**Background**

A pool-care brand that sells online wants a corded pool cleaning robot, with a wheeled caddy that stores the robot, its cable and its mains supply. The customers are owners of private pools. Leaks, worn parts and transport damage cause most returns in this trade, and each one costs a heavy parcel both ways.

**Goals**

- Scrub and vacuum floor, walls and waterline of pools up to 10 x 5 m, with the supply 3.5 m from the water.
- Travel at 10 m/min or more, steer itself, and filter at least 12 m³/h.
- Hold 3.5 litres or 1 kg of wet debris, emptied without turning the robot over.
- Let the owner change at home whatever wears on the pool's surface.
- Retail at about €900.

**Constraints**

- 40,000 sets a year.
- Robot: at most 500 mm long, 460 mm wide and 320 mm high, and 8.5 kg dry without its cable. The whole set without cables: at most 13.5 kg.
- Caddy: at most 1.15 m tall, and through a 600 mm gate when loaded.
- No loose piece in the carton longer than 700 mm. The buyer finishes the caddy with two ordinary hand tools.
- Water: chlorinated, with sand, to 5 m deep (0.5 bar). The electronics can be leak-tested before the robot is closed.
- Loads: 150 N on the robot's handle when it is lifted full of water; 100 N pull on the cable; 60 N rearward at the caddy's grip to tip it onto its wheels.
- Mains 230 V, at most 180 W. The supply is IP54. No more than 30 V DC goes to the water, as IEC 60364-7-702 asks for zone 0.

---

### What has to fit in 500 x 460 x 320

The robot needs a pump, a filter, a drive and a dry space for electronics. A basket that lifts out from above meets the emptying goal. With its floor it is 188 mm high. The sealed unit is 104 mm high up to its cover. Stacked over 14 mm of ground clearance and under 35 mm of lid, they come to 341 mm, so they stand one behind the other: unit in front, basket behind.

| Choice | Taken | Alternative | Why it loses |
|---|---|---|---|
| Drive and steering | one gear motor for both tracks and brushes; a water jet steers | a gear motor for each track | a second gear motor of 0.58 kg with its bridge and sealed flange, to save a servo of 40 g and the ducts: heavier, and against the €900 aim |
| Pump and filter | in line | stacked | 341 mm against 320 |
| Track tension | loop moulded short | sprung idler | more wet moving pieces on each side |
| Caddy column | aluminium extrusion | PP moulding, 3 mm wall | bends about 20 mm under 60 N; aluminium 0.6 mm |

### One pinion turns everything

A 12-tooth pinion on the left drives a ring of 44 teeth inside the front wheel. A second small gear in the same ring turns the front brush. The track takes the motion to the rear wheel, whose hexagon drives the rear brush, and the brush's tube carries the torque across to the right track. Both sides use the same wheels and tracks.

The motor's 110 rpm gives 30 rpm at the wheel. On a pitch radius of 68.5 mm that is 2π x 0.0685 x 30 = 12.9 m/min.

| Axis | Needs | Has |
|---|---|---|
| Front wheel | climbing 9 N x 0.0685 = 0.6 N m; front brush 0.5 x 44/12 = 1.8; rear brush 0.5 x 2 = 1.0; sum 3.4 | 1.5 x 44/12 = 5.5 N m |
| Impeller | 0.22 N m, estimated | 0.22 rated, 0.35 peak |
| Jet vane | 43 N lift x 0.25 friction x 25 mm = 0.27 N m | 0.2 x 56/16 = 0.7 N m |

The brush torques and the 0.9 kg weight in water are estimates. At its peak of 2.75 N m the pinion's teeth push with 2.75/0.015 = 183 N. A 698 bearing sits 19.5 mm from the middle of the teeth, so the 8 mm shaft sees about 75 MPa.

### Holding on to a wall

The spout's mouth is 79 x 29 mm. At 15 m³/h the water leaves at 1.8 m/s and pushes back with 4.2 kg/s x 1.8 = 7.6 N. At a friction of about 0.65, suction under the skirt must add about 6 N before the tracks can carry 9 N up a wall. That is close, and needs a pool test.

To steer, a servo turns a hood over the impeller toward a left, rear or right duct. It swings 109° each way in about 1 s.

### Keeping five metres of water out

All the robot's electronics and motors sit in one round unit that is closed and leak-tested before it goes into the chassis. Three shafts leave it through lip seals. O-rings close the cover, the drive flange and the pump motor's nose; the cable socket and the lamp have gaskets. The pump motor's brass nose stands in the water and takes its heat away.

At 0.5 bar the water presses the cover home over its 150 mm bore with 0.05 x 17,600 = 880 N. A leak test from inside at that pressure reverses the load: 220 N on each of four clips, which hook over only 0.5 mm. If they slip, the cover flies at the tester, so the closed unit, which has no port anyway, is instead tested in a chamber with air at 0.5 bar over the room's pressure round it. That presses the cover home as the water does, and a fall in the chamber's pressure shows a leak. A leaking unit takes in some of that air, which could throw the cover once the chamber is vented. So a stop stands over the cover's rim during the test, and a unit that fails stays under it until the air has leaked out again.

### Water from slot to spout

Water enters a 172 x 26 mm slot under a soft skirt whose lips end 6 mm above the ground. It passes a lip sleeve into the basket and leaves through four mesh panels. The space inside them is about 213 x 127 x 166 mm less the inlet neck, or 4.2 litres. The hull is the pump's suction side, so tub, shell and lid meet with small gaps. What leaks there bypasses the filter. A rubber flap at the rear lets the water out as the robot is lifted.

### Cable, supply and current

A potted module gives 29 V, nominally 1 V under the 30 V limit. About 18 m of 2 x 1.5 mm² cable has 0.41 Ω; at the worst 5.2 A it loses 2.1 V and leaves 26.9 V, or 140 W, at the robot. The pump gets its starting peak only while the drive stands. A swivel lets twist out. A clamp under the grommet squeezes the 9 mm cable to 8 mm and keeps its pull off the plug.

### A caddy that ships in pieces

The column is 90 x 50 mm with a 1.8 mm wall. Tipping puts 60 N x 0.725 m = 43.5 N m on its upper row of bolts, about 7 MPa at the holes. Gussets in the tower take the moment down to the base. Four short bolts hold the column to the tower and two long ones hold the head, so the buyer needs a cross-head driver and an 8 mm socket spanner, as the lower nuts lie deep between ribs.

### Pieces and processes

At 40,000 a year, moulds pay for themselves on nearly every piece, and clips and bosses come with the shape.

| Pieces | Material | Process |
|---|---|---|
| Shell, lid, handle, front cover, outlets | ASA, for sun | injection moulded |
| Chassis, brush holders | ABS | injection moulded, side slides |
| Motor housing, cover, flange, impeller | PP-GF30: stiff, takes up little water | injection moulded |
| Track wheels, adaptors, vane | acetal | injection moulded |
| Bushings | HDPE | injection moulded |
| Pinion, brush gear | PBT-GF30 | injection moulded |
| Tracks; brush mats and skirt | TPU; TPE | injection moulded |
| Basket, shroud, manifold, side covers, caddy's base, tower, head and wheels | PP | injection moulded; filter frames moulded onto cloth |
| Supply case and top | PC-ABS V0 | injection moulded |
| Brush tubes | PVC | extruded, sawn |
| Column | aluminium 6063-T6 | extruded, sawn, drilled, powder coated |
| Axle | stainless steel 304 | sawn, turned |

Motors, servo, seals, bearing, connectors, power module and screws are bought.

### Building and mending

The tested unit drops into the chassis, its drive nose passing through the left wall. Shroud, vane and manifold follow, then brushes, wheels and tracks, the cable plug, the shell, the basket and the lid. The owner unhooks a brush mat from its groove with the brush in place. A track comes off after a screwdriver, pushed through the slot beside each clip, has freed its side cover and the wheel screws are out.

### Check against the brief

| Target | Verdict |
|---|---|
| 500 x 460 x 320 mm | met: 451 x 415 x 283 |
| 8.5 kg; set 13.5 kg | met on estimate: 7.5 and 12 kg |
| 10 m/min | met at rated motor speed: 12.9 |
| Steers itself | not shown: the side jet's turning moment has to be worked out against the grip of two coupled tracks. If it is too small, each track needs its own gear motor, and the rear brush that couples them has to be split |
| 12 m³/h | to be tested; laid out for 15 |
| 3.5 litres, 1 kg | volume met: 4.2 litres; load to be tested |
| 10 x 5 m pool, supply 3.5 m away | met from the middle of a long side: 0.7 down from the socket + 3.5 + √(5² + 5² + 5²) = 12.9 of about 18 m. From a corner it is 16.4, too close until the cable's length is fixed |
| Floor, walls, waterline | wall grip, scrubbing and pick-up to be tested |
| Wear parts, emptying | emptying and brush mats met; tracks to be tested for the covers' release and their hold against knocks. The side covers' square clip hooks lock 0.7 mm behind the chassis wall, and no pull frees them. Through a slot of 5 x 10 mm beside each, a screwdriver of up to 4 mm presses the clip's 49 mm arm aside: 0.6 mm at 40 mm from its root gives 0.6 x (1 + 1.5 x 9/40) = 0.8 mm at the hook |
| Caddy 1.15 m, gate 600 mm | met: 1.04 m; about 500 mm with the coil |
| Pieces under 700 mm, two tools | met: column 620 mm |
| 5 m depth | to be tested |
| Chlorine, sand, transport | open: seals and bushings need a wear run in sandy, chlorinated water; the carton isn't in the model yet, and needs drop tests |
| 150 N lift | to be tested; the grip lies ahead of all four handle screws, so the front two take 150 x 45/29/2 = 116 N each |
| 100 N cable pull | to be tested; the clamp holds by friction |
| 60 N at grip | column met: about 7 MPa, or 20 at the holes' edges, against a yield of 170; head, tower and base to be tested |
| 180 W | met: 29 V x 4.3 A / 0.94 = 133 W in normal running, and 29 V x 5.2 A / 0.94 = 160 W while the drive is stalled, for up to 2 s. For that the drive's current is limited to 2.2 A; a limit of 2.9 A would take 17 W more at 24 V, and miss by 2 W at 5.9 A. The front wheel still gets 1.5 x 2.2/1.2 x 44/12 = 10 N m for the 3.4 it needs |
| 30 V | not settled: the module's tolerance, ripple and no-load voltage have to stay within the 1 V left over 29 V |
| IP54 | to be tested |
| €900 | not costed; served by the single drive motor, shared left and right pieces and snap fits |

Trade-offs, and what stays open before release:

- The pump motor runs at its full rating, with no margin on an estimated torque. If more than 0.22 N m is measured, the impeller needs less pitch or the motor more power.
- The rear brush's rim moves at 15 m/min against 12.9 of travel, so it sweeps more than it scrubs.
- Track tension, estimated at 18 N a run, depends on the TPU not creeping. Above about 36 N of pull the slack run goes loose. A stalled drive can pull 10/0.0685 = 146 N, so it has to be worked out whether the track then skips; if it does, it needs the sprung idler.
- Acetal in chlorinated water needs a soak test.
- Opened close to the column, the lid pushes the hanging cable aside.

design.py (build123d, millimetres) builds the pieces and their assembly, and ends with product, the parts list, where each made piece names the folder of its shop programs. Its other words: bodies: what moves as one, the first standing still; joins: how the copies of a body hold; joints: a tree, each at 0 in the pose drawn; after: joints that move first; holds_by: the pair that keeps a setting, or hand, or load; lifts_off: kept on by its weight, or free to be pulled out; stops: copies that meet at the end of a range; couples: gears, screws, belts and cables; cables: drawn only; order: each copy with the way it comes from, and how far; show: about six seconds of the product at work; comes_out: pulls right out; in_place: wound, tied or threaded where it sits; limbs: a latch, tab or flap that bends as part of its piece; carries: the load of its use; yearly: how many are made in a year; spec: the ratings, loads, sizes and flows of such a product; drives: what moves each axis; tools: tool points with their payload. Part 1 of 4:

FILE: design.py
"""Corded, tracked pool cleaner, parked on its caddy with cable and supply."""
from functools import cache
from math import acos, asin, atan2, cos, degrees, hypot, pi, radians, sin, sqrt, tan

from build123d import *


# The robot's sizes: x from its middle, y rearward from the front wheels' axis, z from the underside of the tracks.
WIDTH = 415
WALL = 2.5
DRAFT = 0.6
PLAY = 0.3  # round everything that runs wet, for grit
BOSS, PILOT, CLEAR = 8.6, 3.3, 4.6  # for ST4.2 screws
SMALL_BOSS, SMALL_PILOT, SMALL_CLEAR = 6.2, 2.3, 3.3  # for ST2.9 screws
SPRUE_HOLE = 5  # a drain hole in the largest mouldings, where the sprue is drilled out
SIDES = (-1, 1)


# ---------------------------------------------------------------- drafted features

TOP, SIDE, FRONT = Plane.XY, Plane.YZ, Plane.XZ  # heights run along +z, +x and -y


def slope(angle):
    return tan(radians(angle))


def polar(r, angle, centre=(0, 0)):
    return centre[0] + r * cos(radians(angle)), centre[1] + r * sin(radians(angle))


def rect(u0, u1, v0, v1, r=0):
    (u0, u1), (v0, v1) = sorted((u0, u1)), sorted((v0, v1))
    return [(u0, v0, r), (u1, v0, r), (u1, v1, r), (u0, v1, r)]


def hexagon(flats):
    return [polar(flats / sqrt(3), a) for a in range(0, 360, 60)]


def strut(a, b, t):
    """The plan of a rib of thickness t from a to b."""
    u, v = polar(t / 2, degrees(atan2(b[1] - a[1], b[0] - a[0])) + 90)
    return [(a[0] - u, a[1] - v), (b[0] - u, b[1] - v), (b[0] + u, b[1] + v), (a[0] + u, a[1] + v)]


def mirrored(half):
    """A whole outline from the corners of its right half."""
    return [*half, *((-p[0], *p[1:]) for p in half[::-1] if p[0])]


def paired(spots):
    return [(s * p[0], *p[1:]) for p in spots for s in SIDES]


def inset(corners, by):
    """Corners (u, v, radius) moved inward by one distance, or by one for each edge."""
    n = len(corners)
    by = by if isinstance(by, list) else [by] * n
    at = [Vector(*p[:2]) for p in corners]
    way = 1 if sum(at[k - 1].cross(at[k]).Z for k in range(n)) > 0 else -1
    out = []
    for k, p in enumerate(corners):
        a, b = (at[k] - at[k - 1]).normalized(), (at[(k + 1) % n] - at[k]).normalized()
        turn = a.cross(b).Z
        move = (b * by[k - 1] - a * by[k]) * (way / turn) if abs(turn) > 1e-6 else Vector(-a.Y, a.X) * (way * by[k])
        r = p[2] if len(p) > 2 else 0
        out.append((p[0] + move.X, p[1] + move.Y, r and max(r - (by[k] + by[k - 1]) / 2 * (1 if turn * way > 0 else -1), 0.3)))
    return out


def outline(corners, h=0):
    """A closed wire at height h through corners (u, v, radius)."""
    at, ends = [Vector(p[0], p[1], h) for p in corners], []
    for k, p in enumerate(corners):
        a, b = (at[k - 1] - at[k]).normalized(), (at[(k + 1) % len(at)] - at[k]).normalized()
        r, half = p[2] if len(p) > 2 else 0, radians(a.get_angle(b)) / 2
        ends.append((at[k] + a * (r / tan(half)), at[k] + (a + b).normalized() * (r / sin(half) - r), at[k] + b * (r / tan(half))) if r else (at[k],))
    edges = []
    for k, end in enumerate(ends):
        edges += [Edge.make_three_point_arc(*end)] if len(end) > 1 else []
        edges.append(Edge.make_line(end[-1], ends[(k + 1) % len(ends)][0]))
    return Wire(edges)


def stack(corners, *levels, on=TOP, lean=0):
    """A ruled loft of one outline through levels (height, inset); with lean, it is drawn aslant."""
    return on * Solid.make_loft([Pos(0, lean * h) * outline(inset(corners, by), h) for h, by in levels], ruled=True)


def prism(corners, h0, h1, draft=DRAFT, on=TOP, less=0):
    """The outline at h0, drawn to h1; it narrows by the draft."""
    if not draft:
        return on * Solid.extrude(Face(outline(inset(corners, less), h0)), (0, 0, h1 - h0))
    return stack(corners, (h0, less), (h1, less + abs(h1 - h0) * slope(draft)), on=on)


def block(x0, x1, y0, y1, z0, z1):
    return prism(rect(x0, x1, y0, y1), z0, z1, 0)


def turned(profile, at=(0, 0), on=TOP):
    """A profile (r, height, radius) revolved about the plane's normal."""
    return on * (Pos(*at) * Solid.revolve(Plane.XZ * Face(outline(profile)), 360, Axis.Z))


def peg(d, h0, h1, at=(0, 0), draft=DRAFT, on=TOP):
    """A round of diameter d at h0 that narrows toward h1: a boss, or the pin that cores a hole."""
    return turned([(0, h0), (d / 2, h0), (d / 2 - abs(h1 - h0) * slope(draft), h1), (0, h1)], at, on)


def rod(d, h0, h1, at=(0, 0), on=TOP):
    return peg(d, h0, h1, at, 0, on)


def pilot(d, mouth, floor, at=(0, 0), on=TOP):
    """A cored screw hole with a lead-in, d across at its mouth."""
    way = 1 if floor > mouth else -1
    taper = abs(floor - mouth) * slope(DRAFT)
    return turned([(0, mouth - way), (d / 2 + 0.4, mouth - way), (d / 2 + 0.4, mouth), (d / 2, mouth + 0.4 * way), (d / 2 - taper, floor),
                   (0, floor)], at, on)


def pebble(rows, r, on=TOP):
    """A convex body with all edges rounded: rows (height, u0, u1, v0, v1) run through the centres of its corners."""
    core = Solid.make_loft([outline(rect(*row[1:]), row[0]) for row in rows], ruled=True).clean()
    return on * core.offset_3d([], r, kind=Kind.ARC)


def one(*shapes):
    return shapes[0].fuse(*shapes[1:]).clean()


def blend(stations, values, s):
    """The value at s on a smooth curve through the stations that never overshoots them."""
    rates = [(b - a) / (q - p) for a, b, p, q in zip(values, values[1:], stations, stations[1:])]
    slopes = [rates[0], *(2 * p * q / (p + q) if p * q > 0 else 0 for p, q in zip(rates, rates[1:])), rates[-1]]
    k = min(max(sum(s >= p for p in stations) - 1, 0), len(rates) - 1)
    h = stations[k + 1] - stations[k]
    t = (s - stations[k]) / h
    return (1 + 2 * t) * (1 - t) ** 2 * values[k] + t * (1 - t) ** 2 * h * slopes[k] + t * t * (3 - 2 * t) * values[k + 1] + t * t * (t - 1) * h * slopes[k + 1]


def spur(module, teeth, h0, h1, tip, root, shift=0, backlash=0.3, draft=DRAFT):
    """Involute teeth of 20 degrees, one of them on +x, full at h0 and drafted toward h1."""
    pitch = module * teeth / 2
    base = pitch * cos(radians(20))

    def section(h, less):
        def half(r):
            roll = acos(base / max(r, base))
            return degrees((module * (pi / 2 + 2 * shift * slope(20)) - backlash) / 2 / pitch + slope(20) - radians(20) - tan(roll) + roll - 1.1 * less / r)

        radii, edges = (root - less, (root + tip) / 2 - less, tip - less), []
        for k in range(teeth):
            a = 360 * k / teeth
            rise, fall = ([(*polar(r, a + s * half(r)), h) for r in radii] for s in SIDES)
            following = (*polar(radii[0], a + 360 / teeth - half(radii[0])), h)
            edges += [Edge.make_three_point_arc(*rise), Edge.make_line(rise[2], fall[2]), Edge.make_three_point_arc(*fall[::-1]),
                      Edge.make_line(fall[0], following)]
        return Wire(edges)

    return Solid.make_loft([section(h0, 0), section(h1, abs(h1 - h0) * slope(draft))], ruled=True)


def flatted(d, flat, h0, h1, draft=0, flats=1):
    """A shaft end or socket with a flat toward +x, or with two that face each other."""
    return peg(d, h0, h1, draft=draft) & prism(rect(-flat if flats == 2 else -d, flat, -d, d), h0, h1, draft)


def cut(*shapes):
    """Takes the shapes out of the piece being built."""
    add(list(shapes), clean=False, mode=Mode.SUBTRACT)


def join(*shapes):
    """Adds the shapes to the piece being built."""
    add(list(shapes), clean=False)


# ---------------------------------------------------------------- tracks, wheels and brushes
# These pieces have their axis on z, counted from the robot's middle; x runs from the front wheel to the rear one.

TRACK_R, LUG, BAND, COG = 73, 3, 3, 4.5  # over the lugs at the front wheel; lug, band and inner tooth heights
TRACK_Z = (167, 203.5)
FRONT_TEETH, REAR_TEETH, TRACK_TEETH = 44, 22, 103
LUGS, CENTRES = 50, 340.6
TRACK_SHORT = 1.6  # the moulded loop lies that far inside the wheels' pitch line: its stretch of 1 % tensions it
FRONT_R = TRACK_R - LUG - BAND / 2  # pitch radii
REAR_R = FRONT_R * REAR_TEETH / FRONT_TEETH
DROOP = degrees(asin((FRONT_R - REAR_R) / CENTRES))
FRONT_AXIS = (0, TRACK_R)
REAR_AXIS = polar(CENTRES, -DROOP, FRONT_AXIS)
CHEEK = 160  # outer face of the chassis
WHEEL_Z = (166, 200)
COG_END = 197
MODULE, RING_TEETH, PINION_TEETH, SHIFT = 2.5, 44, 12, 0.3
MESH = MODULE * (RING_TEETH - PINION_TEETH) / 2
PINION_Z = (167, 183)
DRIVE_AXIS = polar(MESH, 20, FRONT_AXIS)
BRUSH_AXIS = polar(MESH, 238, FRONT_AXIS)
POST_D, BUSH_D, POST_END = 23, 28, 196  # front wheel's post and bushing
POST_RIB_T, POST_RIB_H = 2, 3.5  # ribs from the post to the guard's rim keep it square against the track's pull
POST_RIBS = (*range(-95, 0, 15), *range(45, 211, 15))  # their angles, clear of the drive's nose and the brush's slot
JOURNAL, THRUST, SEAT, SEAT_END, REAR_HEX = 24, 156.2, 30, 174, 19  # rear adaptor and its bushing
BRUSH_JOURNAL, BRUSH_SEAT, BRUSH_HEX = 15, 20, 11
SHAFT, SHAFT_FLAT = 8, 3  # both motors
BRUSH_R, BRUSH_END, FINS, FIN_SEGMENTS = 40, 127, 20, 6  # two mats a brush; the fins bend 1 on the floor
MAT_R, MAT_Z, MAT_SEAM = (19.5, 22), (0.4, BRUSH_END), 1.6  # its back, 2.5 % under the tube, and face; its ends; the gap between its edges
TUBE_D, TUBE_BORE, TUBE_KEY, KEY_H = 40, 36, 11, 2
DOVETAIL = [(19.8, 2.6), (17.6, 3.8)]  # half the groove over each key, from mouth to floor
HOLDER_X, HOLDER_SCREWS = (131.5, 156), [(146, 36), (146, 54)]
TONGUE = rect(141, HOLDER_X[1], 8.5, 11.5)  # on top of each holder, in a slot of the chassis
COVER_GAP = 2.5  # side cover inside the band
COVER_POSTS = [(100, -27), (100, 27), (243, -16), (243, 16)]
COVER_CLIPS = (84, 258)
CLIP_W, CLIP_T, CLIP_HOOK = 10, 2.2, 0.7
CLIP_SLOT = (3, 8)  # from each clip's hooked side: a screwdriver of up to 4 goes in there and presses the clip free
SOCKET_END = 184


def side_frame(s):
    """Where the pieces of the left (-1) or right (1) track lie in the robot."""
    return Plane((0, *FRONT_AXIS), (0, *polar(1, -DROOP)), (s, 0, 0))


def loop(off, h=0):
    """The fitted track's pitch line, moved outward by off."""
    front, rear = ([(*polar(r + off, a, (x, 0)), h) for a in angles]
                   for r, x, angles in ((FRONT_R, 0, (90 - DROOP, 180, 270 + DROOP)), (REAR_R, CENTRES, (DROOP - 90, 0, 90 - DROOP))))
    return Wire([Edge.make_three_point_arc(*front), Edge.make_line(front[2], rear[0]), Edge.make_three_point_arc(*rear),
                 Edge.make_line(rear[2], front[0])])


def looped(*levels):
    """A ruled loft of the track's outline through levels (height, off)."""
    return Solid.make_loft([loop(off, h) for h, off in levels], ruled=True)


def along_track(count):
    """Evenly spaced places on the moulded pitch line, two of them astride its foremost point, x pointing outward."""
    line = loop(-TRACK_SHORT)
    start = (FRONT_R - TRACK_SHORT) * radians(90 + DROOP) / line.length
    spots = [(line.position_at(u), line.tangent_at(u)) for u in ((start + (k + 0.5) / count) % 1 for k in range(count))]
    return [Location(p, (0, 0, degrees(atan2(-t.X, t.Y)))) for p, t in spots]


def make_track():
    """Drawn as moulded; the wheels stretch it."""
    inner, outer = TRACK_Z
    lug = prism([(0, -3.6), (BAND / 2 + LUG, -1.2), (BAND / 2 + LUG, 1.2), (0, 3.6)], inner, outer, 0)
    cog = prism([(0, 3), (-BAND / 2 - COG, 2), (-BAND / 2 - COG, -2), (0, -3)], inner, COG_END, 0)
    with BuildPart() as track:
        with BuildSketch(Plane.XY.offset(inner)):
            add(Face(loop(BAND / 2 - TRACK_SHORT)))
            add(Face(loop(-BAND / 2 - 0.15 - TRACK_SHORT)), mode=Mode.SUBTRACT)
        extrude(amount=outer - inner)
        join(*(place * lug for place in along_track(LUGS)), *(place * cog for place in along_track(TRACK_TEETH)))
    return track.part


def sprocket(pitch_r, teeth, top, phase, groove=0):
    """The toothed rim that drives the track, flush with its inner edge; a groove in each gap cores out the gear tooth behind it."""
    tip, root = pitch_r - BAND / 2 - 0.15, pitch_r - BAND / 2 - COG - 0.7
    flanks = [(root, -1.4), (tip, -1.1), (tip, 1.1), (root, 1.4)]
    flanks += [(root - groove, pi * (root - groove) / teeth + s * 0.6) for s in SIDES] if groove else []
    return prism([polar(r, 360 * (k + phase) / teeth + degrees(w / r)) for k in range(teeth) for r, w in flanks], top, TRACK_Z[0])


def make_front_wheel():
    inner, outer = WHEEL_Z
    web, rim = outer - WALL, FRONT_R - BAND / 2 - 0.15
    pitch, hub = MODULE * RING_TEETH / 2, BUSH_D / 2 + PLAY / 2
    with BuildPart() as wheel:
        join(sprocket(FRONT_R, FRONT_TEETH, web, 0, 3), rod(2 * rim, web, outer))
        cut(spur(MODULE, RING_TEETH, inner, web, pitch + MODULE * (1.2 + SHIFT), pitch - 1.2, SHIFT, -0.75))
        join(peg(BUSH_D + 6, web, inner))
        rib = prism(rect(hub + 1, pitch - 5, -0.9, 0.9), web, web - 8)
        join(*(Rot(0, 0, a + b) * rib for a in range(0, 360, 90) for b in (-9, 9)))
        join(*(Rot(0, 0, a) * prism(rect(25, 52, -1.6, 1.6, 1.5), outer - 1, outer + 1.5, 2) for a in range(0, 360, 90)))
        window = prism([(24, 0, 9), (48, -19, 3), (53, 0, 45), (48, 19, 3)], web, outer, 0)
        cut(*(Rot(0, 0, a) * window for a in range(45, 360, 90)))
        cut(turned([(0, inner), (hub + 0.9, inner), (hub + 0.35, inner + 0.6), (hub, outer), (0, outer)]))
    return wheel.part


def make_front_bushing():
    """Keyed to the post by a lug; its flange is the wheel's inner thrust face."""
    start, end, r = CHEEK + 3.7, WHEEL_Z[1] + PLAY, BUSH_D / 2
    with BuildPart() as bushing:
        join(turned([(POST_D / 2 + 0.1, start), (r + 4, start), (r + 4, start + 2), (r + 0.3, start + 2), (r - 0.03, end - 0.5), (r - 0.5, end),
                     (POST_D / 2 - 0.1, end), (POST_D / 2 - 0.22, end - 5)]))
        join(prism(rect(POST_D / 2 - 1.8, POST_D / 2 + 1, -1.4, 1.4), end - 5, start + 8))
    return bushing.part


def make_wheel_disc():
    face, r = WHEEL_Z[1] + PLAY, POST_D / 2 - 0.5
    with BuildPart() as disc:
        join(turned([(CLEAR / 2, POST_END), (r - 0.3, POST_END), (r, face), (23, face), (23, face + 1.4), (22.4, face + 2), (r - 2, face + 2),
                     (r - 2.6, POST_END + 2.2), (CLEAR / 2, POST_END + 2.2)]))
        join(prism(rect(r - 4, r - 1.6, -1.3, 1.3), POST_END + 0.1, POST_END - 2.5))
        cut(*(prism(rect(-1.2, 1.2, s * 5, s * 7.2), POST_END + 2.3, POST_END - 0.1, 1) for s in SIDES))
    return disc.part


def make_rear_wheel():
    inner, outer = WHEEL_Z
    web, root = outer - WALL, REAR_R - BAND / 2 - COG - 0.7
    with BuildPart() as wheel:
        join(sprocket(REAR_R, REAR_TEETH, web, 0.5), rod(2 * (REAR_R - BAND / 2 - 0.15), web, outer))
        cut(peg(2 * root - 4.8, inner, web))
        join(prism(hexagon(REAR_HEX + 5.6), web, SEAT_END + 2.3))
        cut(prism(hexagon(REAR_HEX + 0.2), SEAT_END + 2.3, web))
        cut(rod(CLEAR, web, outer), *(rod(3.4, web, outer, polar(7, a)) for a in range(0, 360, 60)))
    return wheel.part


def make_rear_bushing():
    start, r = THRUST + PLAY, JOURNAL / 2 + PLAY / 2
    with BuildPart() as bushing:
        join(turned([(r + 0.2, start), (SEAT / 2 - 0.9, start), (SEAT / 2 - 0.75, SEAT_END), (SEAT / 2 + 3, SEAT_END), (SEAT / 2 + 3, SEAT_END + 2),
                     (r, SEAT_END + 2)]))
        rib = prism(rect(SEAT / 2 - 1.6, SEAT / 2 + 0.02, -0.9, 0.9), SEAT_END, CHEEK - 1)
        join(*(Rot(0, 0, a) * rib for a in range(15, 360, 30)))
    return bushing.part


def adaptor(journal, shoulder):
    """The keyed plug in a brush tube's end, its flange and its journal, cored from the tube's side."""
    start, r, flange = BRUSH_END - 20, TUBE_BORE / 2, BRUSH_END + WALL
    root = journal / 2 + (shoulder - flange) * slope(0.55)
    body = turned([(r - 3, start), (r - 0.9, start), (r - 0.4, start + 1), (r - 0.2, BRUSH_END), (24, BRUSH_END), (24, flange), (root, flange),
                   (journal / 2, shoulder), (0, shoulder),
                   (0, shoulder - WALL), (journal / 2 - 2.6, shoulder - WALL), (root - 2.6, BRUSH_END), (r - 3.25, BRUSH_END)])
    return body.cut(*(Rot(0, 0, a) * prism(rect(r - 6, r + 2, -TUBE_KEY / 2 - 0.3, TUBE_KEY / 2 + 0.3), start, BRUSH_END) for a in (0, 180)))


def make_rear_adaptor():
    """Its collar is wider than the chassis' seat, so that neither it nor the wheel and bushing on it can leave."""
    shoulder, end = SEAT_END + 2.3, WHEEL_Z[1] - WALL
    with BuildPart() as piece:
        join(adaptor(JOURNAL, shoulder), prism(hexagon(REAR_HEX), shoulder, end),
             peg(SEAT + 4.6, BRUSH_END + 1, THRUST) - rod(JOURNAL - 2, BRUSH_END, THRUST))
        cut(peg(SEAT - 0.6, BRUSH_END - 1, THRUST - WALL))
        cut(pilot(PILOT, end, shoulder), *(peg(4.2, end, shoulder, polar(6.6, a)) for a in range(0, 360, 60)))
    return piece.part


def make_drive_adaptor():
    shoulder, end = PINION_Z[0] - 1, PINION_Z[1] - WALL
    with BuildPart() as piece:
        join(adaptor(BRUSH_JOURNAL, shoulder), prism(hexagon(BRUSH_HEX), shoulder, end))
        cut(pilot(PILOT, end, shoulder - WALL))
    return piece.part


def make_idle_adaptor():
    with BuildPart() as piece:
        join(adaptor(BRUSH_JOURNAL, HOLDER_X[1]))
    return piece.part


def pinion_blank(hub):
    """Twelve teeth on a rim, a web at the outer end and a hub; cored between them from the inner end."""
    pitch, (inner, outer) = MODULE * PINION_TEETH / 2, PINION_Z
    teeth = spur(MODULE, PINION_TEETH, inner, outer, pitch + MODULE * (0.9 + SHIFT), pitch - MODULE * (1.2 - SHIFT), SHIFT, 0.1)
    return teeth - (peg(21, inner, outer - WALL) - peg(hub, outer - WALL, inner))


def make_pinion():
    with BuildPart() as pinion:
        join(pinion_blank(13.6))
        cut(flatted(SHAFT + 0.3, SHAFT_FLAT + 0.14, PINION_Z[0], PINION_Z[1] - WALL, 0.55, flats=2), rod(4.4, PINION_Z[1] - WALL, PINION_Z[1]))
    return pinion.part


def make_brush_gear():
    with BuildPart() as gear:
        join(pinion_blank(16.4))
        cut(prism(hexagon(BRUSH_HEX + 0.2), PINION_Z[0], PINION_Z[1] - WALL), rod(CLEAR, PINION_Z[1] - WALL, PINION_Z[1]))
    return gear.part


def make_brush_bushing():
    start, end, r = HOLDER_X[0], HOLDER_X[1], BRUSH_JOURNAL / 2 + PLAY / 2
    with BuildPart() as bushing:
        join(turned([(r + 0.41, start - 1.7), (BRUSH_SEAT / 2 + 2.5, start - 1.7), (BRUSH_SEAT / 2 + 2.5, start), (BRUSH_SEAT / 2 + 0.03, start),
                     (BRUSH_SEAT / 2 - 0.39, end - 0.5), (BRUSH_SEAT / 2 - 0.8, end), (r + 0.16, end)]))
    return bushing.part


def make_brush_tube():
    groove = [(TUBE_D / 2 + 1, DOVETAIL[0][1]), *DOVETAIL]
    with BuildPart() as tube:
        with BuildSketch():
            Circle(TUBE_D / 2)
            Circle(TUBE_BORE / 2, mode=Mode.SUBTRACT)
            with PolarLocations(TUBE_BORE / 2 - KEY_H, 2):
                Rectangle(KEY_H + 0.5, TUBE_KEY, align=(Align.MIN, Align.CENTER))
            with PolarLocations(0, 2):
                Polygon(*groove, *((x, -y) for x, y in groove[::-1]), align=None, mode=Mode.SUBTRACT)
        extrude(amount=BRUSH_END, both=True)
    return tube.part


def brush_fins():
    """The two kinds of fin, on +x; their slits are staggered."""
    root, step = MAT_R[1] - 1, BRUSH_END / FIN_SEGMENTS
    fin = prism([(root, -1.1), (BRUSH_R, -0.7), (BRUSH_R, 0.7), (root, 1.1)], *MAT_Z, 0)
    slit = prism([(BRUSH_R - 7, -0.6), (BRUSH_R + 1, -1), (BRUSH_R + 1, 1), (BRUSH_R - 7, 0.6)], -2, 2, 0, FRONT)
    return [fin.cut(*(Pos(0, 0, step * (k + shift)) * slit for k in range(1, FIN_SEGMENTS))) for shift in (-0.25, 0.25)]


def make_brush_skin():
    """An open mat that is stretched round the tube, its two lips hooked into the groove; it is changed with the brush in place."""
    (mouth, (floor, foot)), fins, edge = DOVETAIL, brush_fins(), MAT_SEAM / 2
    lip = [(MAT_R[0] + 1, edge), (MAT_R[0] + 1, mouth[1]), mouth, (floor + 0.2, foot - 0.15), (floor + 0.2, edge)]
    with BuildPart() as skin:
        with BuildSketch(Plane.XY.offset(MAT_Z[0])):
            Circle(MAT_R[1])
            Circle(MAT_R[0], mode=Mode.SUBTRACT)
            Rectangle(BRUSH_R, MAT_SEAM, align=(Align.MIN, Align.CENTER), mode=Mode.SUBTRACT)
        extrude(amount=MAT_Z[1] - MAT_Z[0])
        join(*(prism([(x, s * y) for x, y in lip], *MAT_Z, 0) for s in SIDES))
        join(*(Rot(0, 0, 360 * (k + 0.5) / FINS) * fins[k % 2] for k in range(FINS)))
    return skin.part


def make_side_cover():
    face, edge = WIDTH / 2, -BAND / 2 - COVER_GAP
    back, skirt = face - 2.2, WHEEL_Z[1] + 1.5
    with BuildPart() as cover:
        join(looped((skirt, edge), (face - 2.6, edge - 0.15), (face - 1.5, edge - 1.2), (face - 1.2, edge - 4.5), (face, edge - 7)))
        cut(looped((skirt, edge - 2), (back - 1.2, edge - 2.4), (back - 1.1, edge - 5), (back, edge - 7.5)))
        cut(looped((face - 0.8, edge - 8.2), (face + 0.2, edge - 7.7)) - looped((face - 0.8, edge - 9), (face + 0.2, edge - 9.5)))  # a groove frames the panel
        join(*(peg(7.2, back, SOCKET_END - 10, at) for at in COVER_POSTS))
        for (x0, y0), (x1, y1) in zip(COVER_POSTS[:2], COVER_POSTS[2:]):
            join(prism([(x0, y0 - 0.7), (x1, y1 - 0.7), (x1, y1 + 0.7), (x0, y0 + 0.7)], back, back - 5))
        cut(*(peg(4.2, SOCKET_END - 10, back, at) for at in COVER_POSTS))
        for x, way in zip(COVER_CLIPS, SIDES):
            arm = [(0.5, back), (-CLIP_T - 0.5, back), (-CLIP_T, CHEEK - 9), (-1.2, CHEEK - 9), (0, CHEEK - 5), (0.01, CHEEK - 3.7),
                   (-CLIP_HOOK - 0.1, CHEEK - 3.7), (-CLIP_HOOK - 0.1, CHEEK + 0.5), (0.06, CHEEK + 0.5)]
            join(prism([(x + way * u, z) for u, z in arm], -CLIP_W, CLIP_W, 0, FRONT) & prism(rect(x - 9, x + 9, -CLIP_W / 2 - 0.5, CLIP_W / 2 + 0.5),
                    back, CHEEK - 10))
            cut(prism(rect(x + way * CLIP_SLOT[0], x + way * CLIP_SLOT[1], -CLIP_W / 2, CLIP_W / 2, 2), face + 1, back - 1))
    return cover.part


# ---------------------------------------------------------------- shell and what sits on it

SKIN = {  # height: the shell's plan (x, y) from the middle of its back to the middle of its nose
    90: [(0, 352), (74, 350), (148, 338), (176, 305), (182, 238), (183, 140), (178, 36), (165, -12), (130, -38), (68, -52), (0, -56)],
    180: [(0, 335), (68, 333), (135, 322), (161, 292), (169, 230), (171, 140), (165, 52), (152, 12), (120, -11), (65, -25), (0, -30)],
    270: [(0, 309), (58, 307), (113, 298), (136, 272), (141, 215), (140, 140), (136, 76), (125, 44), (102, 23), (56, 9), (0, 5)],
}
HEM = [(-90, 96), (-35, 99, 12), (-4, 149, 12), (140, 125, 40), (290, 166, 200), (380, 200)]  # the shell's lower edge (y, z, radius)
SHELL_WALL = 2.8  # the melt runs 525 from the nose round to the back
RIM_Z, RIM_RISE = 233, 0.078  # the shell's top is a plane that rises rearward
OPENING = [(0, -1), (51, 3, 8), (51, 22, 2), (84, 52, 4), (112, 80, 15), (112, 134, 2), (120, 138, 2), (120, 291, 8), (53, 291, 2),
           (53, 305.2, 4)]
OUTLET = [(79, 227, 9), (151, 229, 7), (157, 196, 8), (82, 175, 10)]  # its frame (y, z, radius)
OUTLET_LIP, OUTLET_X, CELL, CELL_DEEP = 3, 143, 13, 9
OUTLET_BARBS = (201, 212)
SHELL_VENT, VENT_TAB, VENT_Z = (0, 4.5), rect(-15, 15, -3.2, 10, 2), 225  # on a tab under the front cover's dish
NOSE_Z = (104, 170)
NOSE_SLOT = rect(-4.5, 4.5, *NOSE_Z, 4.2)
SIDE_SCREWS, REAR_SCREWS, SHELL_SEAT = paired([(151, 71)]), paired([(138, 303)]), 177.5  # shell to chassis, from below
HANDLE_SCREWS, LINER_SCREWS = paired([(103, 23), (117, 52)]), paired([(52, 12)])
SPIGOT, CUP_FLOOR = 4, 3  # each of the handle's four bosses stands that deep in a cup of the shell
COVER_SCREWS = paired([(120, 122)])
HINGE, HINGE_PIN, LUG_X, LID_OPEN = (315, 262), 4, (42, 48), 100
KNUCKLE_R, FORK_X, TAIL = 4.3, (37.2, 52.8), 16  # a fork straddles each lug; its tail lands on the lug's back
ROOF_X = (0, 42, 62, 84, 110, 134, 156)
ROOF = {  # y: the height of lid and front cover over the rim at each ROOF_X
    -24: (3.5, 3.5, 3.5, 3.5, 3.5, 3.5, 3.5),
    44: (3.5, 3.5, 3.5, 3.5, 3.5, 3.5, 3.5),
    64: (14, 14, 17, 9, 3.5, 3.5, 3.5),
    78: (21, 22, 28, 22, 12, 6, 3.5),
    96: (32, 31, 30, 26, 19, 10, 3.5),
    124: (32, 31, 28, 19, 12, 8, 3.5),
    180: (26, 25, 23, 14, 8, 6, 3.5),
    240: (17, 16, 15, 10, 7, 5, 3.5),
    268: (13, 13, 13, 11, 8, 5, 3.5),
    320: (6, 6, 5, 4, 3.5, 3.5, 3.5),
}
SEAM = [(0, 90), (60, 90), (170, 116)]  # between front cover and lid
LID_PANEL, LID_GAP = [(48, 106, 8), (58, 150, 120), (46, 246, 8)], 0.05  # sunk into the lid's top; under its rim
DISH, DISH_DEEP, DISH_RUNS = [(0, 1), (50, 5, 12), (50, 42, 14)], 8, [4, 7, 12, 7, 4]  # under the handle: 32 for the fingers
SPOUT = [(250, -53, 53, 236, 306), (273, -42, 42, 268, 304)]  # z, x0, x1, y0, y1 through the corners' centres
SPOUT_MOUTH = rect(-40, 40, 272, 302, 4)
TRAY_Z, DUCT_X, DUCT_Y, RAMP_Y = 235, 49, (103, 302), 289.5  # the lid duct's underside, its channel and its ramp to the spout
CHIMNEY_Y = 134
LID_SCREWS = paired([(59, 108), (66, 258)])
KEEPER_Y, KEEPER_Z, LATCH_X, CATCH = 78, 250, 44, 1.2
SHUTTER_Z, WELL_X = 254.4, 45.5  # a plate on the latch shuts its well, so that the pump draws no water there
GROMMET, CABLE_D, GROMMET_HOLE, CABLE_SLOT = (68, 33), 9, 23, 10  # the cable's plug passes the hole
EYE_Z, EYE_TURN, EYE_H, EYE_BORE = 221, 45, 14, 8  # the cable's clamp under the grommet
EYE_HOLES, JAW_SCREWS = paired([(22, -9)]), paired([(10, -9)])  # (x, y) and (x, z) on the clamp
EYE_PLACE = Location((*GROMMET, EYE_Z), (0, 0, EYE_TURN))
EYE_SCREWS = [tuple((EYE_PLACE * Pos(*at)).position)[:2] for at in EYE_HOLES]
BOW = [  # the handle: x, y and z of its middle, half its width, half its height
    (0, 7, 272, 14, 11), (42, 10, 271, 14, 11), (76, 17, 267, 15, 11.5), (95, 26, 259, 18, 13), (112, 37, 247, 21, 15), (126, 46, 235, 19, 13),
    (136, 51, 227, 12, 9)]


def rim_z(y):
    return RIM_Z + RIM_RISE * y


def under_rim(up=0):
    return prism([(-120, -50), (420, -50), (420, rim_z(420) + up), (-120, rim_z(-120) + up)], -260, 260, 0, SIDE)


def under_hem(up=0):
    """All that lies below the shell's lower edge."""
    (front, low), (rear, high) = HEM[0], HEM[-1]
    edge = [(front - 30, low + up), *((p[0] - 0.5 * up * (p[0] < 0), p[1] + up, *p[2:]) for p in HEM[1:-1]), (rear + 40, high + 15 + up)]
    return prism([(front - 30, -60), *edge, (rear + 40, -60)], -260, 260, 0, SIDE)


def plan_curve(half, z, less):
    """A smooth closed plan through the points of its right half, moved inward; the middle lap of three is symmetric."""
    ring, guide = mirrored(half), mirrored(SKIN[180]) * 3
    steps = [0]
    for a, b in zip(guide, guide[1:]):
        steps.append(steps[-1] + sqrt(hypot(a[0] - b[0], a[1] - b[1])))
    curve, lap = Edge.make_spline([(*p, z) for p in ring * 3], parameters=steps), steps[len(ring):2 * len(ring) + 1]
    fine = [a + (b - a) * f for a, b in zip(lap, lap[1:]) for f in (0, 0.5)]
    spots = []
    for u in fine:
        p, q = (Vector(curve.geom_adaptor().Value(u + d)) for d in (0, 0.001))
        spots.append(p + Vector(q.Y - p.Y, p.X - q.X).normalized() * less)
    return Wire([Edge.make_spline(spots, periodic=True, parameters=[u - lap[0] for u in (*fine, lap[-1])])])


@cache
def skin(less=0):
    return Solid.make_loft([plan_curve(half, z, less * 1.04) for z, half in SKIN.items()])


def rim_plan(less, z0, z1):
    """A drafted prism on the outline of the shell's top."""
    half = []
    for low, mid, high in zip(*SKIN.values()):
        t = (rim_z(high[1]) - 180) / 90
        half.append(tuple(m + t * (h - l) / 2 + t * t * (h + l - 2 * m) / 2 for l, m, h in zip(low, mid, high)))
    return Solid.make_loft([plan_curve(half, z, less + (z - 250) * slope(1.5)) for z in (z0, z1)], ruled=True)


@cache
def roof(less=0):
    """All that lies under the top of lid and front cover, or that far inside it."""
    def point(x, y):
        return Vector(x, y, rim_z(y) + blend(list(ROOF), [blend(ROOF_X, row, abs(x)) for row in ROOF.values()], y))

    def moved(x, y):
        normal = (point(x + 2, y) - point(x - 2, y)).cross(point(x, y + 2) - point(x, y - 2)).normalized()
        return point(x, y) - normal * less

    rows = [[moved(x, y) for x in range(-156, 157, 12)] for y in range(-24, 321, 8)]
    sections = [Wire([Edge.make_spline(row, parameters=list(range(len(row))))]) for row in rows]
    return Solid.extrude(Shell.make_loft(sections).face(), (0, 0, -90))


def ahead_of_seam(back=0):
    return prism([(x, y + back) for x, y in mirrored([*SEAM[1:], (170, -60)])], 230, 300, -0.55 if back > 0 else 0.55)


def outlet_hole(s, grow=0):
    return prism(OUTLET, s * 220, s * 135, 1, SIDE, OUTLET_LIP - 1.3 - grow)


def nose_slot(grow):
    return prism(NOSE_SLOT, 90, 20, 0.55, FRONT, -0.5 - grow)


def handle_seat(at):
    return rim_z(at[1]) - SPIGOT


def handle_cups():
    """The cups that take the handle's bosses, tied to each other and ribbed to the shell's wall."""
    parts = [peg(14, rim_z(at[1]) - 1, handle_seat(at) - CUP_FLOOR, at) for at in HANDLE_SCREWS]
    for s, front, rear in zip(SIDES, HANDLE_SCREWS[:2], HANDLE_SCREWS[2:]):
        parts.append(prism(strut(front, rear, 1.8), 240, handle_seat(rear) - CUP_FLOOR + 0.5))
        parts += [prism(strut(polar(5.5, 90 + s * angle, at), polar(36, 90 + s * angle, at), 2), 240, rim_z(at[1]) - 16)
                  for at, angles in ((front, (-170, -110)), (rear, (-140, -80))) for angle in angles]
    return parts


def cable_tongue(less=0):
    """Fills the front cover's slot ahead of the grommet."""
    x, y = GROMMET
    plan = [(x - CABLE_SLOT / 2, 0), (x + CABLE_SLOT / 2, 2), (x + CABLE_SLOT / 2, y - 15), (x - CABLE_SLOT / 2, y - 15)]
    return prism(plan, 229, 240, 1, less=less + 0.1) & under_rim(3.4 - less)


def make_shell():
    (y, z), r = HINGE, KNUCKLE_R
    with BuildPart() as shell:
        join(skin() & under_rim(), cable_tongue())
        cut(skin(SHELL_WALL) & under_rim(-WALL), under_hem(), peg(28, 245, 228, GROMMET), cable_tongue(2.2))
        join(prism(VENT_TAB, RIM_Z - 1.5, VENT_Z - WALL))
        cut(prism(mirrored(OPENING), 280, VENT_Z, 1, less=-0.5))
        inside = skin(WALL / 2) & under_rim(-WALL / 2)
        join(*(peg(BOSS - 0.3, SHELL_SEAT, SHELL_SEAT + 70, at, -DRAFT) & inside for at in SIDE_SCREWS + REAR_SCREWS))
        cut(*(one(peg(5, SHELL_SEAT, SHELL_SEAT + 14, at), pilot(PILOT, SHELL_SEAT + 14, SHELL_SEAT + 48, at)) & skin(SHELL_WALL + 0.3)
              for at in SIDE_SCREWS + REAR_SCREWS))
        join(*(peg(SMALL_BOSS + 0.3, rim_z(at[1]) - 1, rim_z(at[1]) - 11, at) for at in COVER_SCREWS),
             *(peg(BOSS + 0.3, rim_z(at[1]) - 1, EYE_Z, at) for at in EYE_SCREWS))
        join(one(*handle_cups()) & inside)
        lug = [(y - r - 0.6, z - 34), (y + r + 0.64, z - 34), (y + r - 0.08, z + r, r - 0.2), (y - r + 0.08, z + r, r - 0.2)]
        join(*((prism(lug, -60, 60, 0, SIDE) & prism(rect(s * (LUG_X[0] - 0.3), s * (LUG_X[1] + 0.3), y - 12, y + 8), z - 35, z + 6)) - inside
               - skin(SHELL_WALL) for s in SIDES))
        cut(*(rod(HINGE_PIN - 0.04, s * (LUG_X[0] - 1), s * (LUG_X[1] + 1), HINGE, SIDE) for s in SIDES))
        cut(rod(SPRUE_HOLE, VENT_Z - 3, VENT_Z, SHELL_VENT), *(pilot(PILOT, EYE_Z, EYE_Z + 11.5, at) for at in EYE_SCREWS))
        cut(*(one(pilot(BOSS - 0.1, rim_z(at[1]), handle_seat(at), at), rod(CLEAR, 222, 240, at)) for at in HANDLE_SCREWS))
        cut(*(pilot(SMALL_PILOT, rim_z(at[1]), rim_z(at[1]) - 12, at) for at in COVER_SCREWS))
        cut(*(outlet_hole(s) for s in SIDES), nose_slot(0))
    return shell.part


@cache
def canopy(less=0):
    return roof(less) & rim_plan(3 + less, 220, 300)


def spout(less=0):
    return pebble(SPOUT, 4 - less)


def on_tail(along, up=0):
    """A point (y, z) on the face of the fork's tail that stops the open lid."""
    return polar(along, LID_OPEN - 90, polar(KNUCKLE_R + 0.3 + up, LID_OPEN, HINGE))


def fork_underside():
    (y, z), r = HINGE, KNUCKLE_R
    return [(y - 12, z - r), (y + 1.6, z - r, r), on_tail(TAIL)]


def fork_slot(s, grow=0):
    """The lug's room in the fork."""
    y, z = HINGE
    profile = [(y - 5, z - 8), (y + 20, z - 8), on_tail(20, grow), on_tail(-4.3, grow)]
    return prism(profile, -60, 60, 0, SIDE) & prism(rect(s * LUG_X[0], s * LUG_X[1], y - 12, y + 24), z - 8, z + 14, less=-0.4 - grow)


def make_lid():
    y, z = HINGE
    fork = prism([*fork_underside(), (*on_tail(TAIL - 0.8, 3), 1), (y - 3, z + 9.3, 5), (y - 12, z + 1)], -60, 60, 0, SIDE)
    with BuildPart() as lid:
        join(canopy())
        cut(prism(mirrored(LID_PANEL), 255, 285, -20, less=4) - Pos(0, 0, -0.5) * roof())
        join(spout(), *(fork & prism(rect(s * FORK_X[0], s * FORK_X[1], y - 14, y + 20), z - 5, z + 12, 1) for s in SIDES))
        cut(canopy(WALL), spout(WALL))
        join(prism(rect(-WELL_X - WALL, WELL_X + WALL, SEAM[0][1] - 1, SEAM[0][1] + 2.4), SHUTTER_Z + 0.3, 280, -DRAFT) & roof(WALL / 2))  # laps the shutter
        cut(under_rim(LID_GAP), ahead_of_seam(0.05), prism(SPOUT_MOUTH, 285, 272, 2), *(fork_slot(s) for s in SIDES))
        join(*(peg(BOSS + 0.4, 280, TRAY_Z + WALL, at) & roof(WALL / 2) for at in LID_SCREWS))
        cut(*(pilot(PILOT, TRAY_Z + WALL, TRAY_Z + (32 if at[1] < 200 else 29), at) for at in LID_SCREWS))
        cut(*(rod(HINGE_PIN + PLAY, s * (FORK_X[0] - 1), s * (FORK_X[1] + 1), HINGE, SIDE) for s in SIDES))
    return lid.part


def under_ramp(up=0):
    """All that lies below the lid duct's plate and its ramp of 45 degrees."""
    y, z = RAMP_Y - up * slope(22.5), TRAY_Z + up
    return prism([(0, 180), (0, z), (y, z), (y + 60, z + 60), (y + 60, 180)], -160, 160, 0, SIDE)


def make_lid_duct():
    """Shuts the basket's top, and leads the main jet to the spout; its walls follow the underside of the lid all round."""
    (front, rear), (cx, cy) = DUCT_Y, BASKET_COLLAR
    plate = mirrored([(68, front - 6, 6), (68, 140, 3), (118, 140, 6), (118, RAMP_Y - 0.5, 8)])
    channel, collar = rect(-DUCT_X, DUCT_X, front, rear, 3.5), rect(-cx, cx, INLET_Y - cy, INLET_Y + cy, 3.4)
    with BuildPart() as duct:
        join(prism(channel, TRAY_Z, 280, less=-WALL) & one(Pos(0, 0, -0.15) * roof(WALL), spout(WALL + 0.15)))
        cut(under_ramp(), prism(channel, TRAY_Z, 281, -DRAFT, less=0.3) - under_ramp(WALL))
        join(prism(plate, TRAY_Z, TRAY_Z + WALL))
        join(*(prism(rect(s * (DUCT_X + 1), s * 104, y - 0.8, y + 0.8), TRAY_Z + 1, TRAY_Z + 9) for s in SIDES for y in (160, 195, 230)))
        join(stack(collar, (TRAY_Z + 1, 2.15), (TRAY_Z - 1.5, 2.2), (TRAY_Z - 4, 3)) - prism(collar, TRAY_Z - 4, TRAY_Z + 1, 1, less=4.2))  # enters the basket
        cut(prism(rect(-DUCT_X + 1, DUCT_X - 1, front + 1, CHIMNEY_Y, 3), TRAY_Z - 1, TRAY_Z + 4, 0),
            *(rod(CLEAR, TRAY_Z, TRAY_Z + 3, at) for at in LID_SCREWS))
    return duct.part


LEAF, LEAF_X, LEAF_Y, LATCH_PUSH = 1.6, 30, KEEPER_Y + 2.3, 8  # the latch's spring leg


def make_latch():
    """Its bar is pushed rearward; the leg bends, and the barb leaves the front cover's keeper."""
    y, foot, z = LEAF_Y, TRAY_Z - WALL, SHUTTER_Z
    top = rim_z(y) + 31
    with BuildPart() as latch:
        join(prism(rect(-LEAF_X, LEAF_X, foot, top - 1), -y, -y - LEAF, 0, FRONT))
        join(prism(mirrored([(LEAF_X, y), (LATCH_X, y + 8, 4), (LATCH_X, 93, 1), (66, 97, 3), (66, 113, 2), (53, 113, 2), (53, 100.5, 1)]), foot,
                   TRAY_Z + 1, 0)
             & prism([(y, foot), (120, foot), (120, TRAY_Z - 0.22), (y, TRAY_Z + 0.17)], -70, 70, 0, SIDE))
        join(prism([(y - 10, top - 3.2), (y + LEAF / 2, top - 3.6), (y + 4, top - 3.4), (y + 4, top), (y - 4, top - 0.1), (y - 10, top - 1.6)],
                   -LATCH_X, LATCH_X, 0, SIDE))
        join(prism([(y + 0.1, KEEPER_Z - 7), (y + 0.1, KEEPER_Z - 0.1), (KEEPER_Y - CATCH, KEEPER_Z - 0.36), (KEEPER_Y - CATCH, KEEPER_Z - 1.2)],
                   -16, 16, 0, SIDE))
        join(prism([(y - 4, z - 1.7), (y + LEAF / 2, z - 1.8), (y + 14, z - 1.65), (y + 14, z - 0.15), (y + LEAF / 2, z), (y - 4, z - 0.1)], -50, 50, 0, SIDE)
             & prism(mirrored([(WELL_X - 0.25, KEEPER_Y + 0.25, 2), (WELL_X - 0.4, y + 13, 1)]), z - 3, z + 1, 0))
        cut(*(rod(CLEAR, foot, TRAY_Z + 1, at) for at in LID_SCREWS[:2]))
    return latch.part


def make_grommet():
    r = GROMMET_HOLE / 2
    with BuildPart() as grommet:
        join(turned([(CABLE_D / 2, -3), (r + 0.6, -3), (r + 1.5, -0.05), (r, -0.05), (r, WALL + 0.05), (r + 3.5, WALL + 0.7), (r + 3, 6), (8, 8.5),
                     (6.5, 13), (CABLE_D / 2, 13)]))
        cut(turned([(7, -3), (10, -3), (9.5, 3.5), (7.3, 3.5)]))
    return grommet.part


def clamp_half(way):
    """Half a collar, ahead of (1) or behind (-1) the cable, with a wing on each side."""
    collar = rod(EYE_BORE + 5.6, 0, -EYE_H) & prism(rect(-20, 20, 0, -EYE_H), 0, 10 * way, on=FRONT)
    return one(collar, prism(rect(-14.5, 14.5, 0, -EYE_H), 0, 3 * way, on=FRONT))


def make_cable_eye():
    """With its jaw it squeezes the cable from 9 to 8, and takes the cable's pull off the plug."""
    with BuildPart() as eye:
        join(clamp_half(1), prism(rect(-28, 28, 0, -3), 0, 15, on=FRONT), *(peg(SMALL_BOSS + 0.2, 1, 9.5, at, on=FRONT) for at in JAW_SCREWS))
        cut(rod(EYE_BORE, 1, -EYE_H - 1), *(rod(CLEAR, 1, -4, at) for at in EYE_HOLES), *(pilot(SMALL_PILOT, 0, 7.7, at, FRONT) for at in JAW_SCREWS))
    return eye.part


def make_cable_jaw():
    with BuildPart() as jaw:
        join(clamp_half(-1))
        cut(rod(EYE_BORE, 1, -EYE_H - 1), *(rod(SMALL_CLEAR, 1, -4, at, FRONT) for at in JAW_SCREWS))
    return jaw.part


def finger_dish(grow=0):
    """The hollow under the handle; with grow, that far into its wall."""
    deck, top = Plane((0, 0, RIM_Z), (1, 0, 0), (0, -RIM_RISE, 1)), ROOF[44][0]
    return stack(mirrored(DISH), *((h, [(run * (top - h) - grow * hypot(DISH_DEEP, run)) / DISH_DEEP for run in DISH_RUNS])
                                   for h in (top + 0.5 - 0.7 * grow, top - DISH_DEEP - grow)), on=deck)


def latch_well(grow=0):
    return prism(rect(-WELL_X, WELL_X, KEEPER_Y, 130, 2), KEEPER_Z - 1, 290, -DRAFT, less=-grow)


def seam_ledges():
    """The front cover reaches under the lid's edge, beside the way of latch and duct."""
    room = one(ahead_of_seam(4.5) & Pos(0, 0, -0.15) * roof(WALL), ahead_of_seam(-0.05) & roof(WALL / 2))
    return [room & prism(rect(s * 68, s * 112, 60, 130), 240, 280) for s in SIDES]


def make_front_cover():
    (x, y), seam = GROMMET, SEAM[0][1]
    with BuildPart() as cover:
        join(canopy() & ahead_of_seam(-0.05))
        cut(canopy(WALL), under_rim())
        join(*(ledge.cut(ahead_of_seam(-3), Pos(0, 0, -2) * roof(WALL)) for ledge in seam_ledges()))
        join(prism(rect(-WELL_X - WALL - 0.6, WELL_X + WALL + 0.6, KEEPER_Y - WALL, seam - 0.6), 275, KEEPER_Z) & roof(WALL / 2), finger_dish(WALL))
        cut(latch_well(), finger_dish(), rod(3, 220, 235, (0, 9)))
        for u, v in COVER_SCREWS:
            tab = prism(rect(u - 5.5, u + 5.5, v - 30, v + 6, 3), rim_z(v) - 4, rim_z(v) + WALL) - ahead_of_seam(-2)
            web = prism(rect(u - 6.3, u + 6.3, v - 30, v), 275, 236) & roof(WALL / 2) & ahead_of_seam(-0.05)
            join(tab - under_rim(), web.cut(ahead_of_seam(-3), under_rim()))
        cut(*(rod(SMALL_CLEAR, 238, 247, at) for at in COVER_SCREWS))
        cut(*(rod(BOSS + 0.6, 228, 246, at) for at in HANDLE_SCREWS), rod(GROMMET_HOLE, 230, 246, GROMMET),
            prism(rect(x - CABLE_SLOT / 2, x + CABLE_SLOT / 2, -20, y), 230, 246, -1))
    return cover.part


@cache
def bow(less=0):
    """The handle's body, lofted across the robot through rounded sections."""
    stations = [-row[0] for row in BOW[:0:-1]] + [row[0] for row in BOW]
    columns = list(zip(*(BOW[:0:-1] + BOW)))[1:]
    sections = []
    for k in range(-14, 15):
        x = BOW[-1][0] * k / 14
        y, z, wide, high = (blend(stations, column, x) for column in columns)
        lean = [hypot(1, (blend(stations, column, x + 1) - blend(stations, column, x - 1)) / 2) for column in columns[:2]]
        wide, high = wide - less * lean[0], high - less * lean[1]
        arch = [(-1, 0), (-0.93, 0.45), (-0.66, 0.85), (0, 1), (0.66, 0.85), (0.93, 0.45), (1, 0)]
        sections.append(Wire([Edge.make_spline([(x, y + s * u * wide, z + s * v * high) for u, v in arch], parameters=[0, 1, 2, 3.3, 4.6, 5.6, 6.6])
                              for s in SIDES]))
    return Solid.make_loft(sections)


def under_bow(up=0):
    """All that lies below the handle's seam."""
    stations, heights = [-row[0] for row in BOW[:0:-1]] + [row[0] for row in BOW], [row[2] for row in BOW[:0:-1] + BOW]
    line = [(x, blend(stations, heights, x) + up, 0) for x in (BOW[-1][0] * k / 14 for k in range(-14, 15))]
    corners = [line[-1], (230, line[-1][1], 0), (230, 150, 0), (-230, 150, 0), (-230, line[0][1], 0), line[0]]
    edge = Wire([Edge.make_spline(line), *(Edge.make_line(a, b) for a, b in zip(corners, corners[1:]))])
    return Pos(0, 150) * (FRONT * Solid.extrude(Face(edge), (0, 0, 250)))


FOOT_UP = 3.7  # the handle's feet stand just clear of the front cover; its bosses carry it
LINER_Z, LINER_DRAIN, BOW_RIB = 267, 4, 7


def bow_ribs():
    """Two ribs run from foot to foot and reach down into the liner; a third ties the bosses of each foot."""
    stations, middle = [row[0] for row in BOW], [row[1] for row in BOW]
    ribs = [strut(front, rear, 2.4) for front, rear in zip(HANDLE_SCREWS[:2], HANDLE_SCREWS[2:])]
    for s, end, foot in zip(SIDES, (85, 100), HANDLE_SCREWS[1::2]):
        line = [*((x, blend(stations, middle, x) + s * BOW_RIB) for x in (end * k / 4 for k in range(5))), foot]
        ribs.append(mirrored([*((x, y - 1.15) for x, y in line), *((x, y + 1.15 + 0.005 * x) for x, y in line[::-1])]))
    return one(*(prism(rib, 286, 236, 0.55) for rib in ribs))


def make_handle():
    with BuildPart() as handle:
        inside = bow(WALL / 2)
        join(bow() - bow(WALL))
        cut(under_bow(0.05))
        join((bow_ribs() - (under_bow(0.3) - bow(WALL + 0.2))) & inside)
        cut(under_rim(FOOT_UP))
        join(*(peg(BOSS + 0.4, 272, handle_seat(at), at) & one(inside, under_bow(2)) for at in HANDLE_SCREWS))
        join(*(peg(SMALL_BOSS + 0.2, 288, LINER_Z + 2, at) & inside for at in LINER_SCREWS))
        cut(*(pilot(PILOT, handle_seat(at), handle_seat(at) + (32.5 if at[1] < 40 else 19.5), at) for at in HANDLE_SCREWS),
            *(pilot(SMALL_PILOT, LINER_Z + 2, LINER_Z + 11.5, at) for at in LINER_SCREWS))
        cut(*(rod(2.6, 270, 290, at) for at in [(0, 5), *paired([(68, 13)])]))  # vents
    return handle.part


def make_handle_liner():
    with BuildPart() as liner:
        join((bow() - bow(WALL)) & under_bow(-0.05))
        join(*(peg(10.4, 255, LINER_Z + 2, at) & bow(WALL / 2) for at in LINER_SCREWS))
        cut(under_rim(FOOT_UP), *(peg(BOSS + 1.4, 258, 232, at) for at in HANDLE_SCREWS))
        cut(*(peg(6.8, 255, LINER_Z, at) for at in LINER_SCREWS), *(rod(SMALL_CLEAR, LINER_Z - 1, LINER_Z + 3, at) for at in LINER_SCREWS),
            rod(LINER_DRAIN, 255, LINER_Z, BOW[0][:2]))
    return liner.part


GRILLE = [(86, 220, 4), (124, 221, 3), (124, 195, 3), (88, 185, 5)]  # the honeycomb at the bottom of the outlet's scoop


def scoop(less):
    """The outlet's funnel, from its frame in to the honeycomb; its rear wall slants."""
    return SIDE * Solid.make_loft([outline(inset(GRILLE, less - 1.6), OUTLET_X + max(less, 0)), outline(inset(OUTLET, OUTLET_LIP + less), 156),
                                   outline(inset(OUTLET, OUTLET_LIP + less - 0.5), 185)], ruled=True)

def outlet_barbs():
    """Front and rear, behind the shell's wall."""
    bead = stack(OUTLET, (154.5, OUTLET_LIP + 1), (157.5, OUTLET_LIP - 0.75), (170, OUTLET_LIP - 0.95), on=SIDE)
    return bead & block(150, 180, 60, 170, *OUTLET_BARBS) & skin(SHELL_WALL + 0.15)


def barb_reliefs():
    """The frame's back is flat over each barb, so that a slide can leave along it."""
    def frame_x(y, z):
        return max(point.X for point, _ in skin(-0.2).find_intersection_points(Axis((0, y, z), (1, 0, 0))))

    low, high = OUTLET_BARBS[0] - 1, OUTLET_BARBS[1] + 1
    return [prism([(154, low), (frame_x(y, low), low), (frame_x(y, high), high), (154, high)], 8 * way - y, -y - 100 * way, 0, FRONT)
            for y, way in zip((84, 152), SIDES)]


def make_outlet_right():
    with BuildPart() as outlet:
        join(scoop(0) & skin(-0.7))
        join((prism(OUTLET, 150, 185, 1, SIDE) & skin(-1.4)).cut(skin(-0.05), *barb_reliefs()))
        join(*outlet_barbs().solids())
        cut(scoop(1.8) - prism(rect(60, GRILLE[1][0] + 1.4, 160, 240), OUTLET_X, OUTLET_X + CELL_DEEP, 1, SIDE))
        cells = [(91 + CELL * 0.866 * i, 191 + CELL * (j + i % 2 / 2)) for i in range(4) for j in range(-1, 4)]
        room = prism(GRILLE, OUTLET_X - 1, OUTLET_X + CELL_DEEP + 0.1, -DRAFT, SIDE, 0.4)
        holes = [prism([(y + u, z + v) for u, v in hexagon(CELL - 1.6)], OUTLET_X - 2, OUTLET_X + CELL_DEEP + 1, -DRAFT, SIDE) & room for y, z in cells]
        cut(*(hole for hole in holes if hole and hole.volume > 10 * CELL_DEEP))
    return outlet.part


def make_outlet_left():
    with BuildPart() as outlet:
        join(make_outlet_right())
        mirror(about=Plane.YZ, mode=Mode.REPLACE)
    return outlet.part


def nose_y(z, less=0):
    return min(point.Y for point, _ in skin(less).find_intersection_points(Axis((0, 0, z), (0, 1, 0))))


def along_nose(section):
    """A strip of that section (x, depth) that follows the nose's profile."""
    return Solid.make_loft([Pos(0, nose_y(z)) * outline(section, z) for z in range(95, 186, 30)])


def make_nose_window():
    """A crowned lens. At each end a wing springs out from a post, and stands behind the shell's wall."""
    with BuildPart() as window:
        join(along_nose([(-8, -0.7), (0, -1.6, 40), (8, -0.7), (8, -0.08), (0, 0.02), (-8, -0.08)]) & nose_slot(1.2))
        join(along_nose([(-8, -0.5), (8, -0.5), (8, 0.9), (0, 1.4), (-8, 0.9)]) & nose_slot(-0.1))
        for end, way in zip(NOSE_Z, SIDES):
            edge = end + 0.5 * way
            y = nose_y(edge + 0.5, SHELL_WALL) + 0.1
            root = nose_y(edge - 6 * way) + 0.5 - y
            spring = [(root, 6.8), (11, 6.8), (11, 2.2), (0, -0.5), (0, 0.7), (9.5, 3.1), (9.5, 5.2), (root, 5.2)]
            join(prism([(y + u, edge - way * v) for u, v in spring], -1.5, 1.5, 0, SIDE))
    return window.part


# ---------------------------------------------------------------- chassis and what it carries

FLOOR_Z = 14
TUB = [(0, -48, 900), (70, -44, 150), (122, -28, 40), (146, 2, 4), (CHEEK, 2.5), (CHEEK, 271, 1), (151, 272, 3), (134, 297, 20)]  # right half of its plan at TUB_TOP
TUB_TOP = 190
FLANGE_UP, FLANGE_GAP = (1, 3.6), 0.15  # its faces, over the shell's lower edge; its play in the shell
ARCH = [(25, FLOOR_Z, 6), (22, 46, 30), (10, 70, 30), (-10, 82, 30), (-80, 83)]  # over the front brush (y, z, radius)
GUARD_R, RIB_PITCH = 68, 6
INLET, INLET_Y, COLLAR_Z = (86, 13), 214, 60
UNIT_SCREWS, UNIT_SEAT = [(-46, 98), (46, 98), (58, 35)], 72
POCKET, POCKET_X, POCKET_SCREWS = rect(150, 220, 17, 62, 4), (131, 170), [(141, 40), (229, 40)]
WEIGHT, WEIGHT_Y, WEIGHT_Z, WEIGHT_SCREWS, WEIGHT_HOLE = (130, 20, 10), 243, 27, (-45, 45), 4.5
DRAIN_KNEE, DRAIN_SLANT, DRAIN_HALF = 46, 40, 84  # the grille slants under the rear wall, so that its flap swings clear of the brush
DRAINS, DRAIN_X, FLAP_PLUGS, FLAP_Z = ((262, 275), (278, 291)), range(-75, 75, 25), (-60, -20, 20, 60), 53
FLAP_T, FLAP_LENGTH, FLAP_OPEN = 1.5, 48, 40
SKIRT, SKIRT_GAP, PLUG_ROWS = (120, 33), 6, [INLET_Y + s * 29 for s in SIDES]  # 40 cm2 under its lips
BASKET_STOPS, BASKET_SINK = (-75, 75), 0.5  # ribs that the basket lands on when a clogged mesh presses it down
SKIRT_PLUGS, SPRINGS = ([(x, y) for x in spots for y in PLUG_ROWS] for spots in (range(-60, 61, 40), (-100, 100)))
SPRING_D, SPRING_WIRE, STUD_D, STUD_HEAD = 15, 1, 12.4, 13.8  # each spring is pushed onto a soft stud of the skirt
PLUG_D, NOSE_D = 5, 26


def drain_knee():
    return rear_wall(DRAIN_KNEE), DRAIN_KNEE


def drain_recess(grow):
    wedge = [polar(70, 180 + DRAIN_SLANT, drain_knee()), polar(30, DRAIN_SLANT, drain_knee()), (330, 0)]
    return prism(wedge, -100, 100, 0, SIDE, -grow) & prism(rect(-DRAIN_HALF, DRAIN_HALF, 220, 350), 0, 80, 1, less=-grow)


def tub(less):
    plan, fall = mirrored(TUB), (TUB_TOP - FLOOR_Z) * slope(DRAFT)
    flat = [abs(a[0]) == abs(b[0]) == CHEEK and less == 0 for a, b in zip(plan, plan[1:] + plan[:1])]
    top = [less - 0.3 * bool(less)] * len(plan)
    walls = stack(plan, (FLOOR_Z - 5, [t + fall * (not f) for t, f in zip(top, flat)]), (TUB_TOP, top))
    return (walls & prism(inset([(330, FLOOR_Z), *ARCH, (ARCH[-1][0], 260), (330, 260)], less), -200, 200, 0, SIDE)) - drain_recess(less)


def under_flange(up):
    """All that lies below the tub's flange, which follows the shell's edge and climbs by the draft toward either side."""
    return one(*(Rot(0, -DRAFT * s, 0) * under_hem(up) & block(0, 250 * s, -130, 430, -50, 260) for s in SIDES))


def rear_wall(z):
    return TUB[-1][1] - (TUB_TOP - z) * (TUB_TOP - FLOOR_Z) * slope(DRAFT) / (TUB_TOP - FLOOR_Z + 5)


def outboard(s):
    """All that lies outside the inner face of wheel guard and rear arm."""
    return prism([(s * (CHEEK - 2.2), 0), (s * 300, 0), (s * 300, 200), (s * (CHEEK - 4.1), 200)], 120, -420, 0, FRONT)
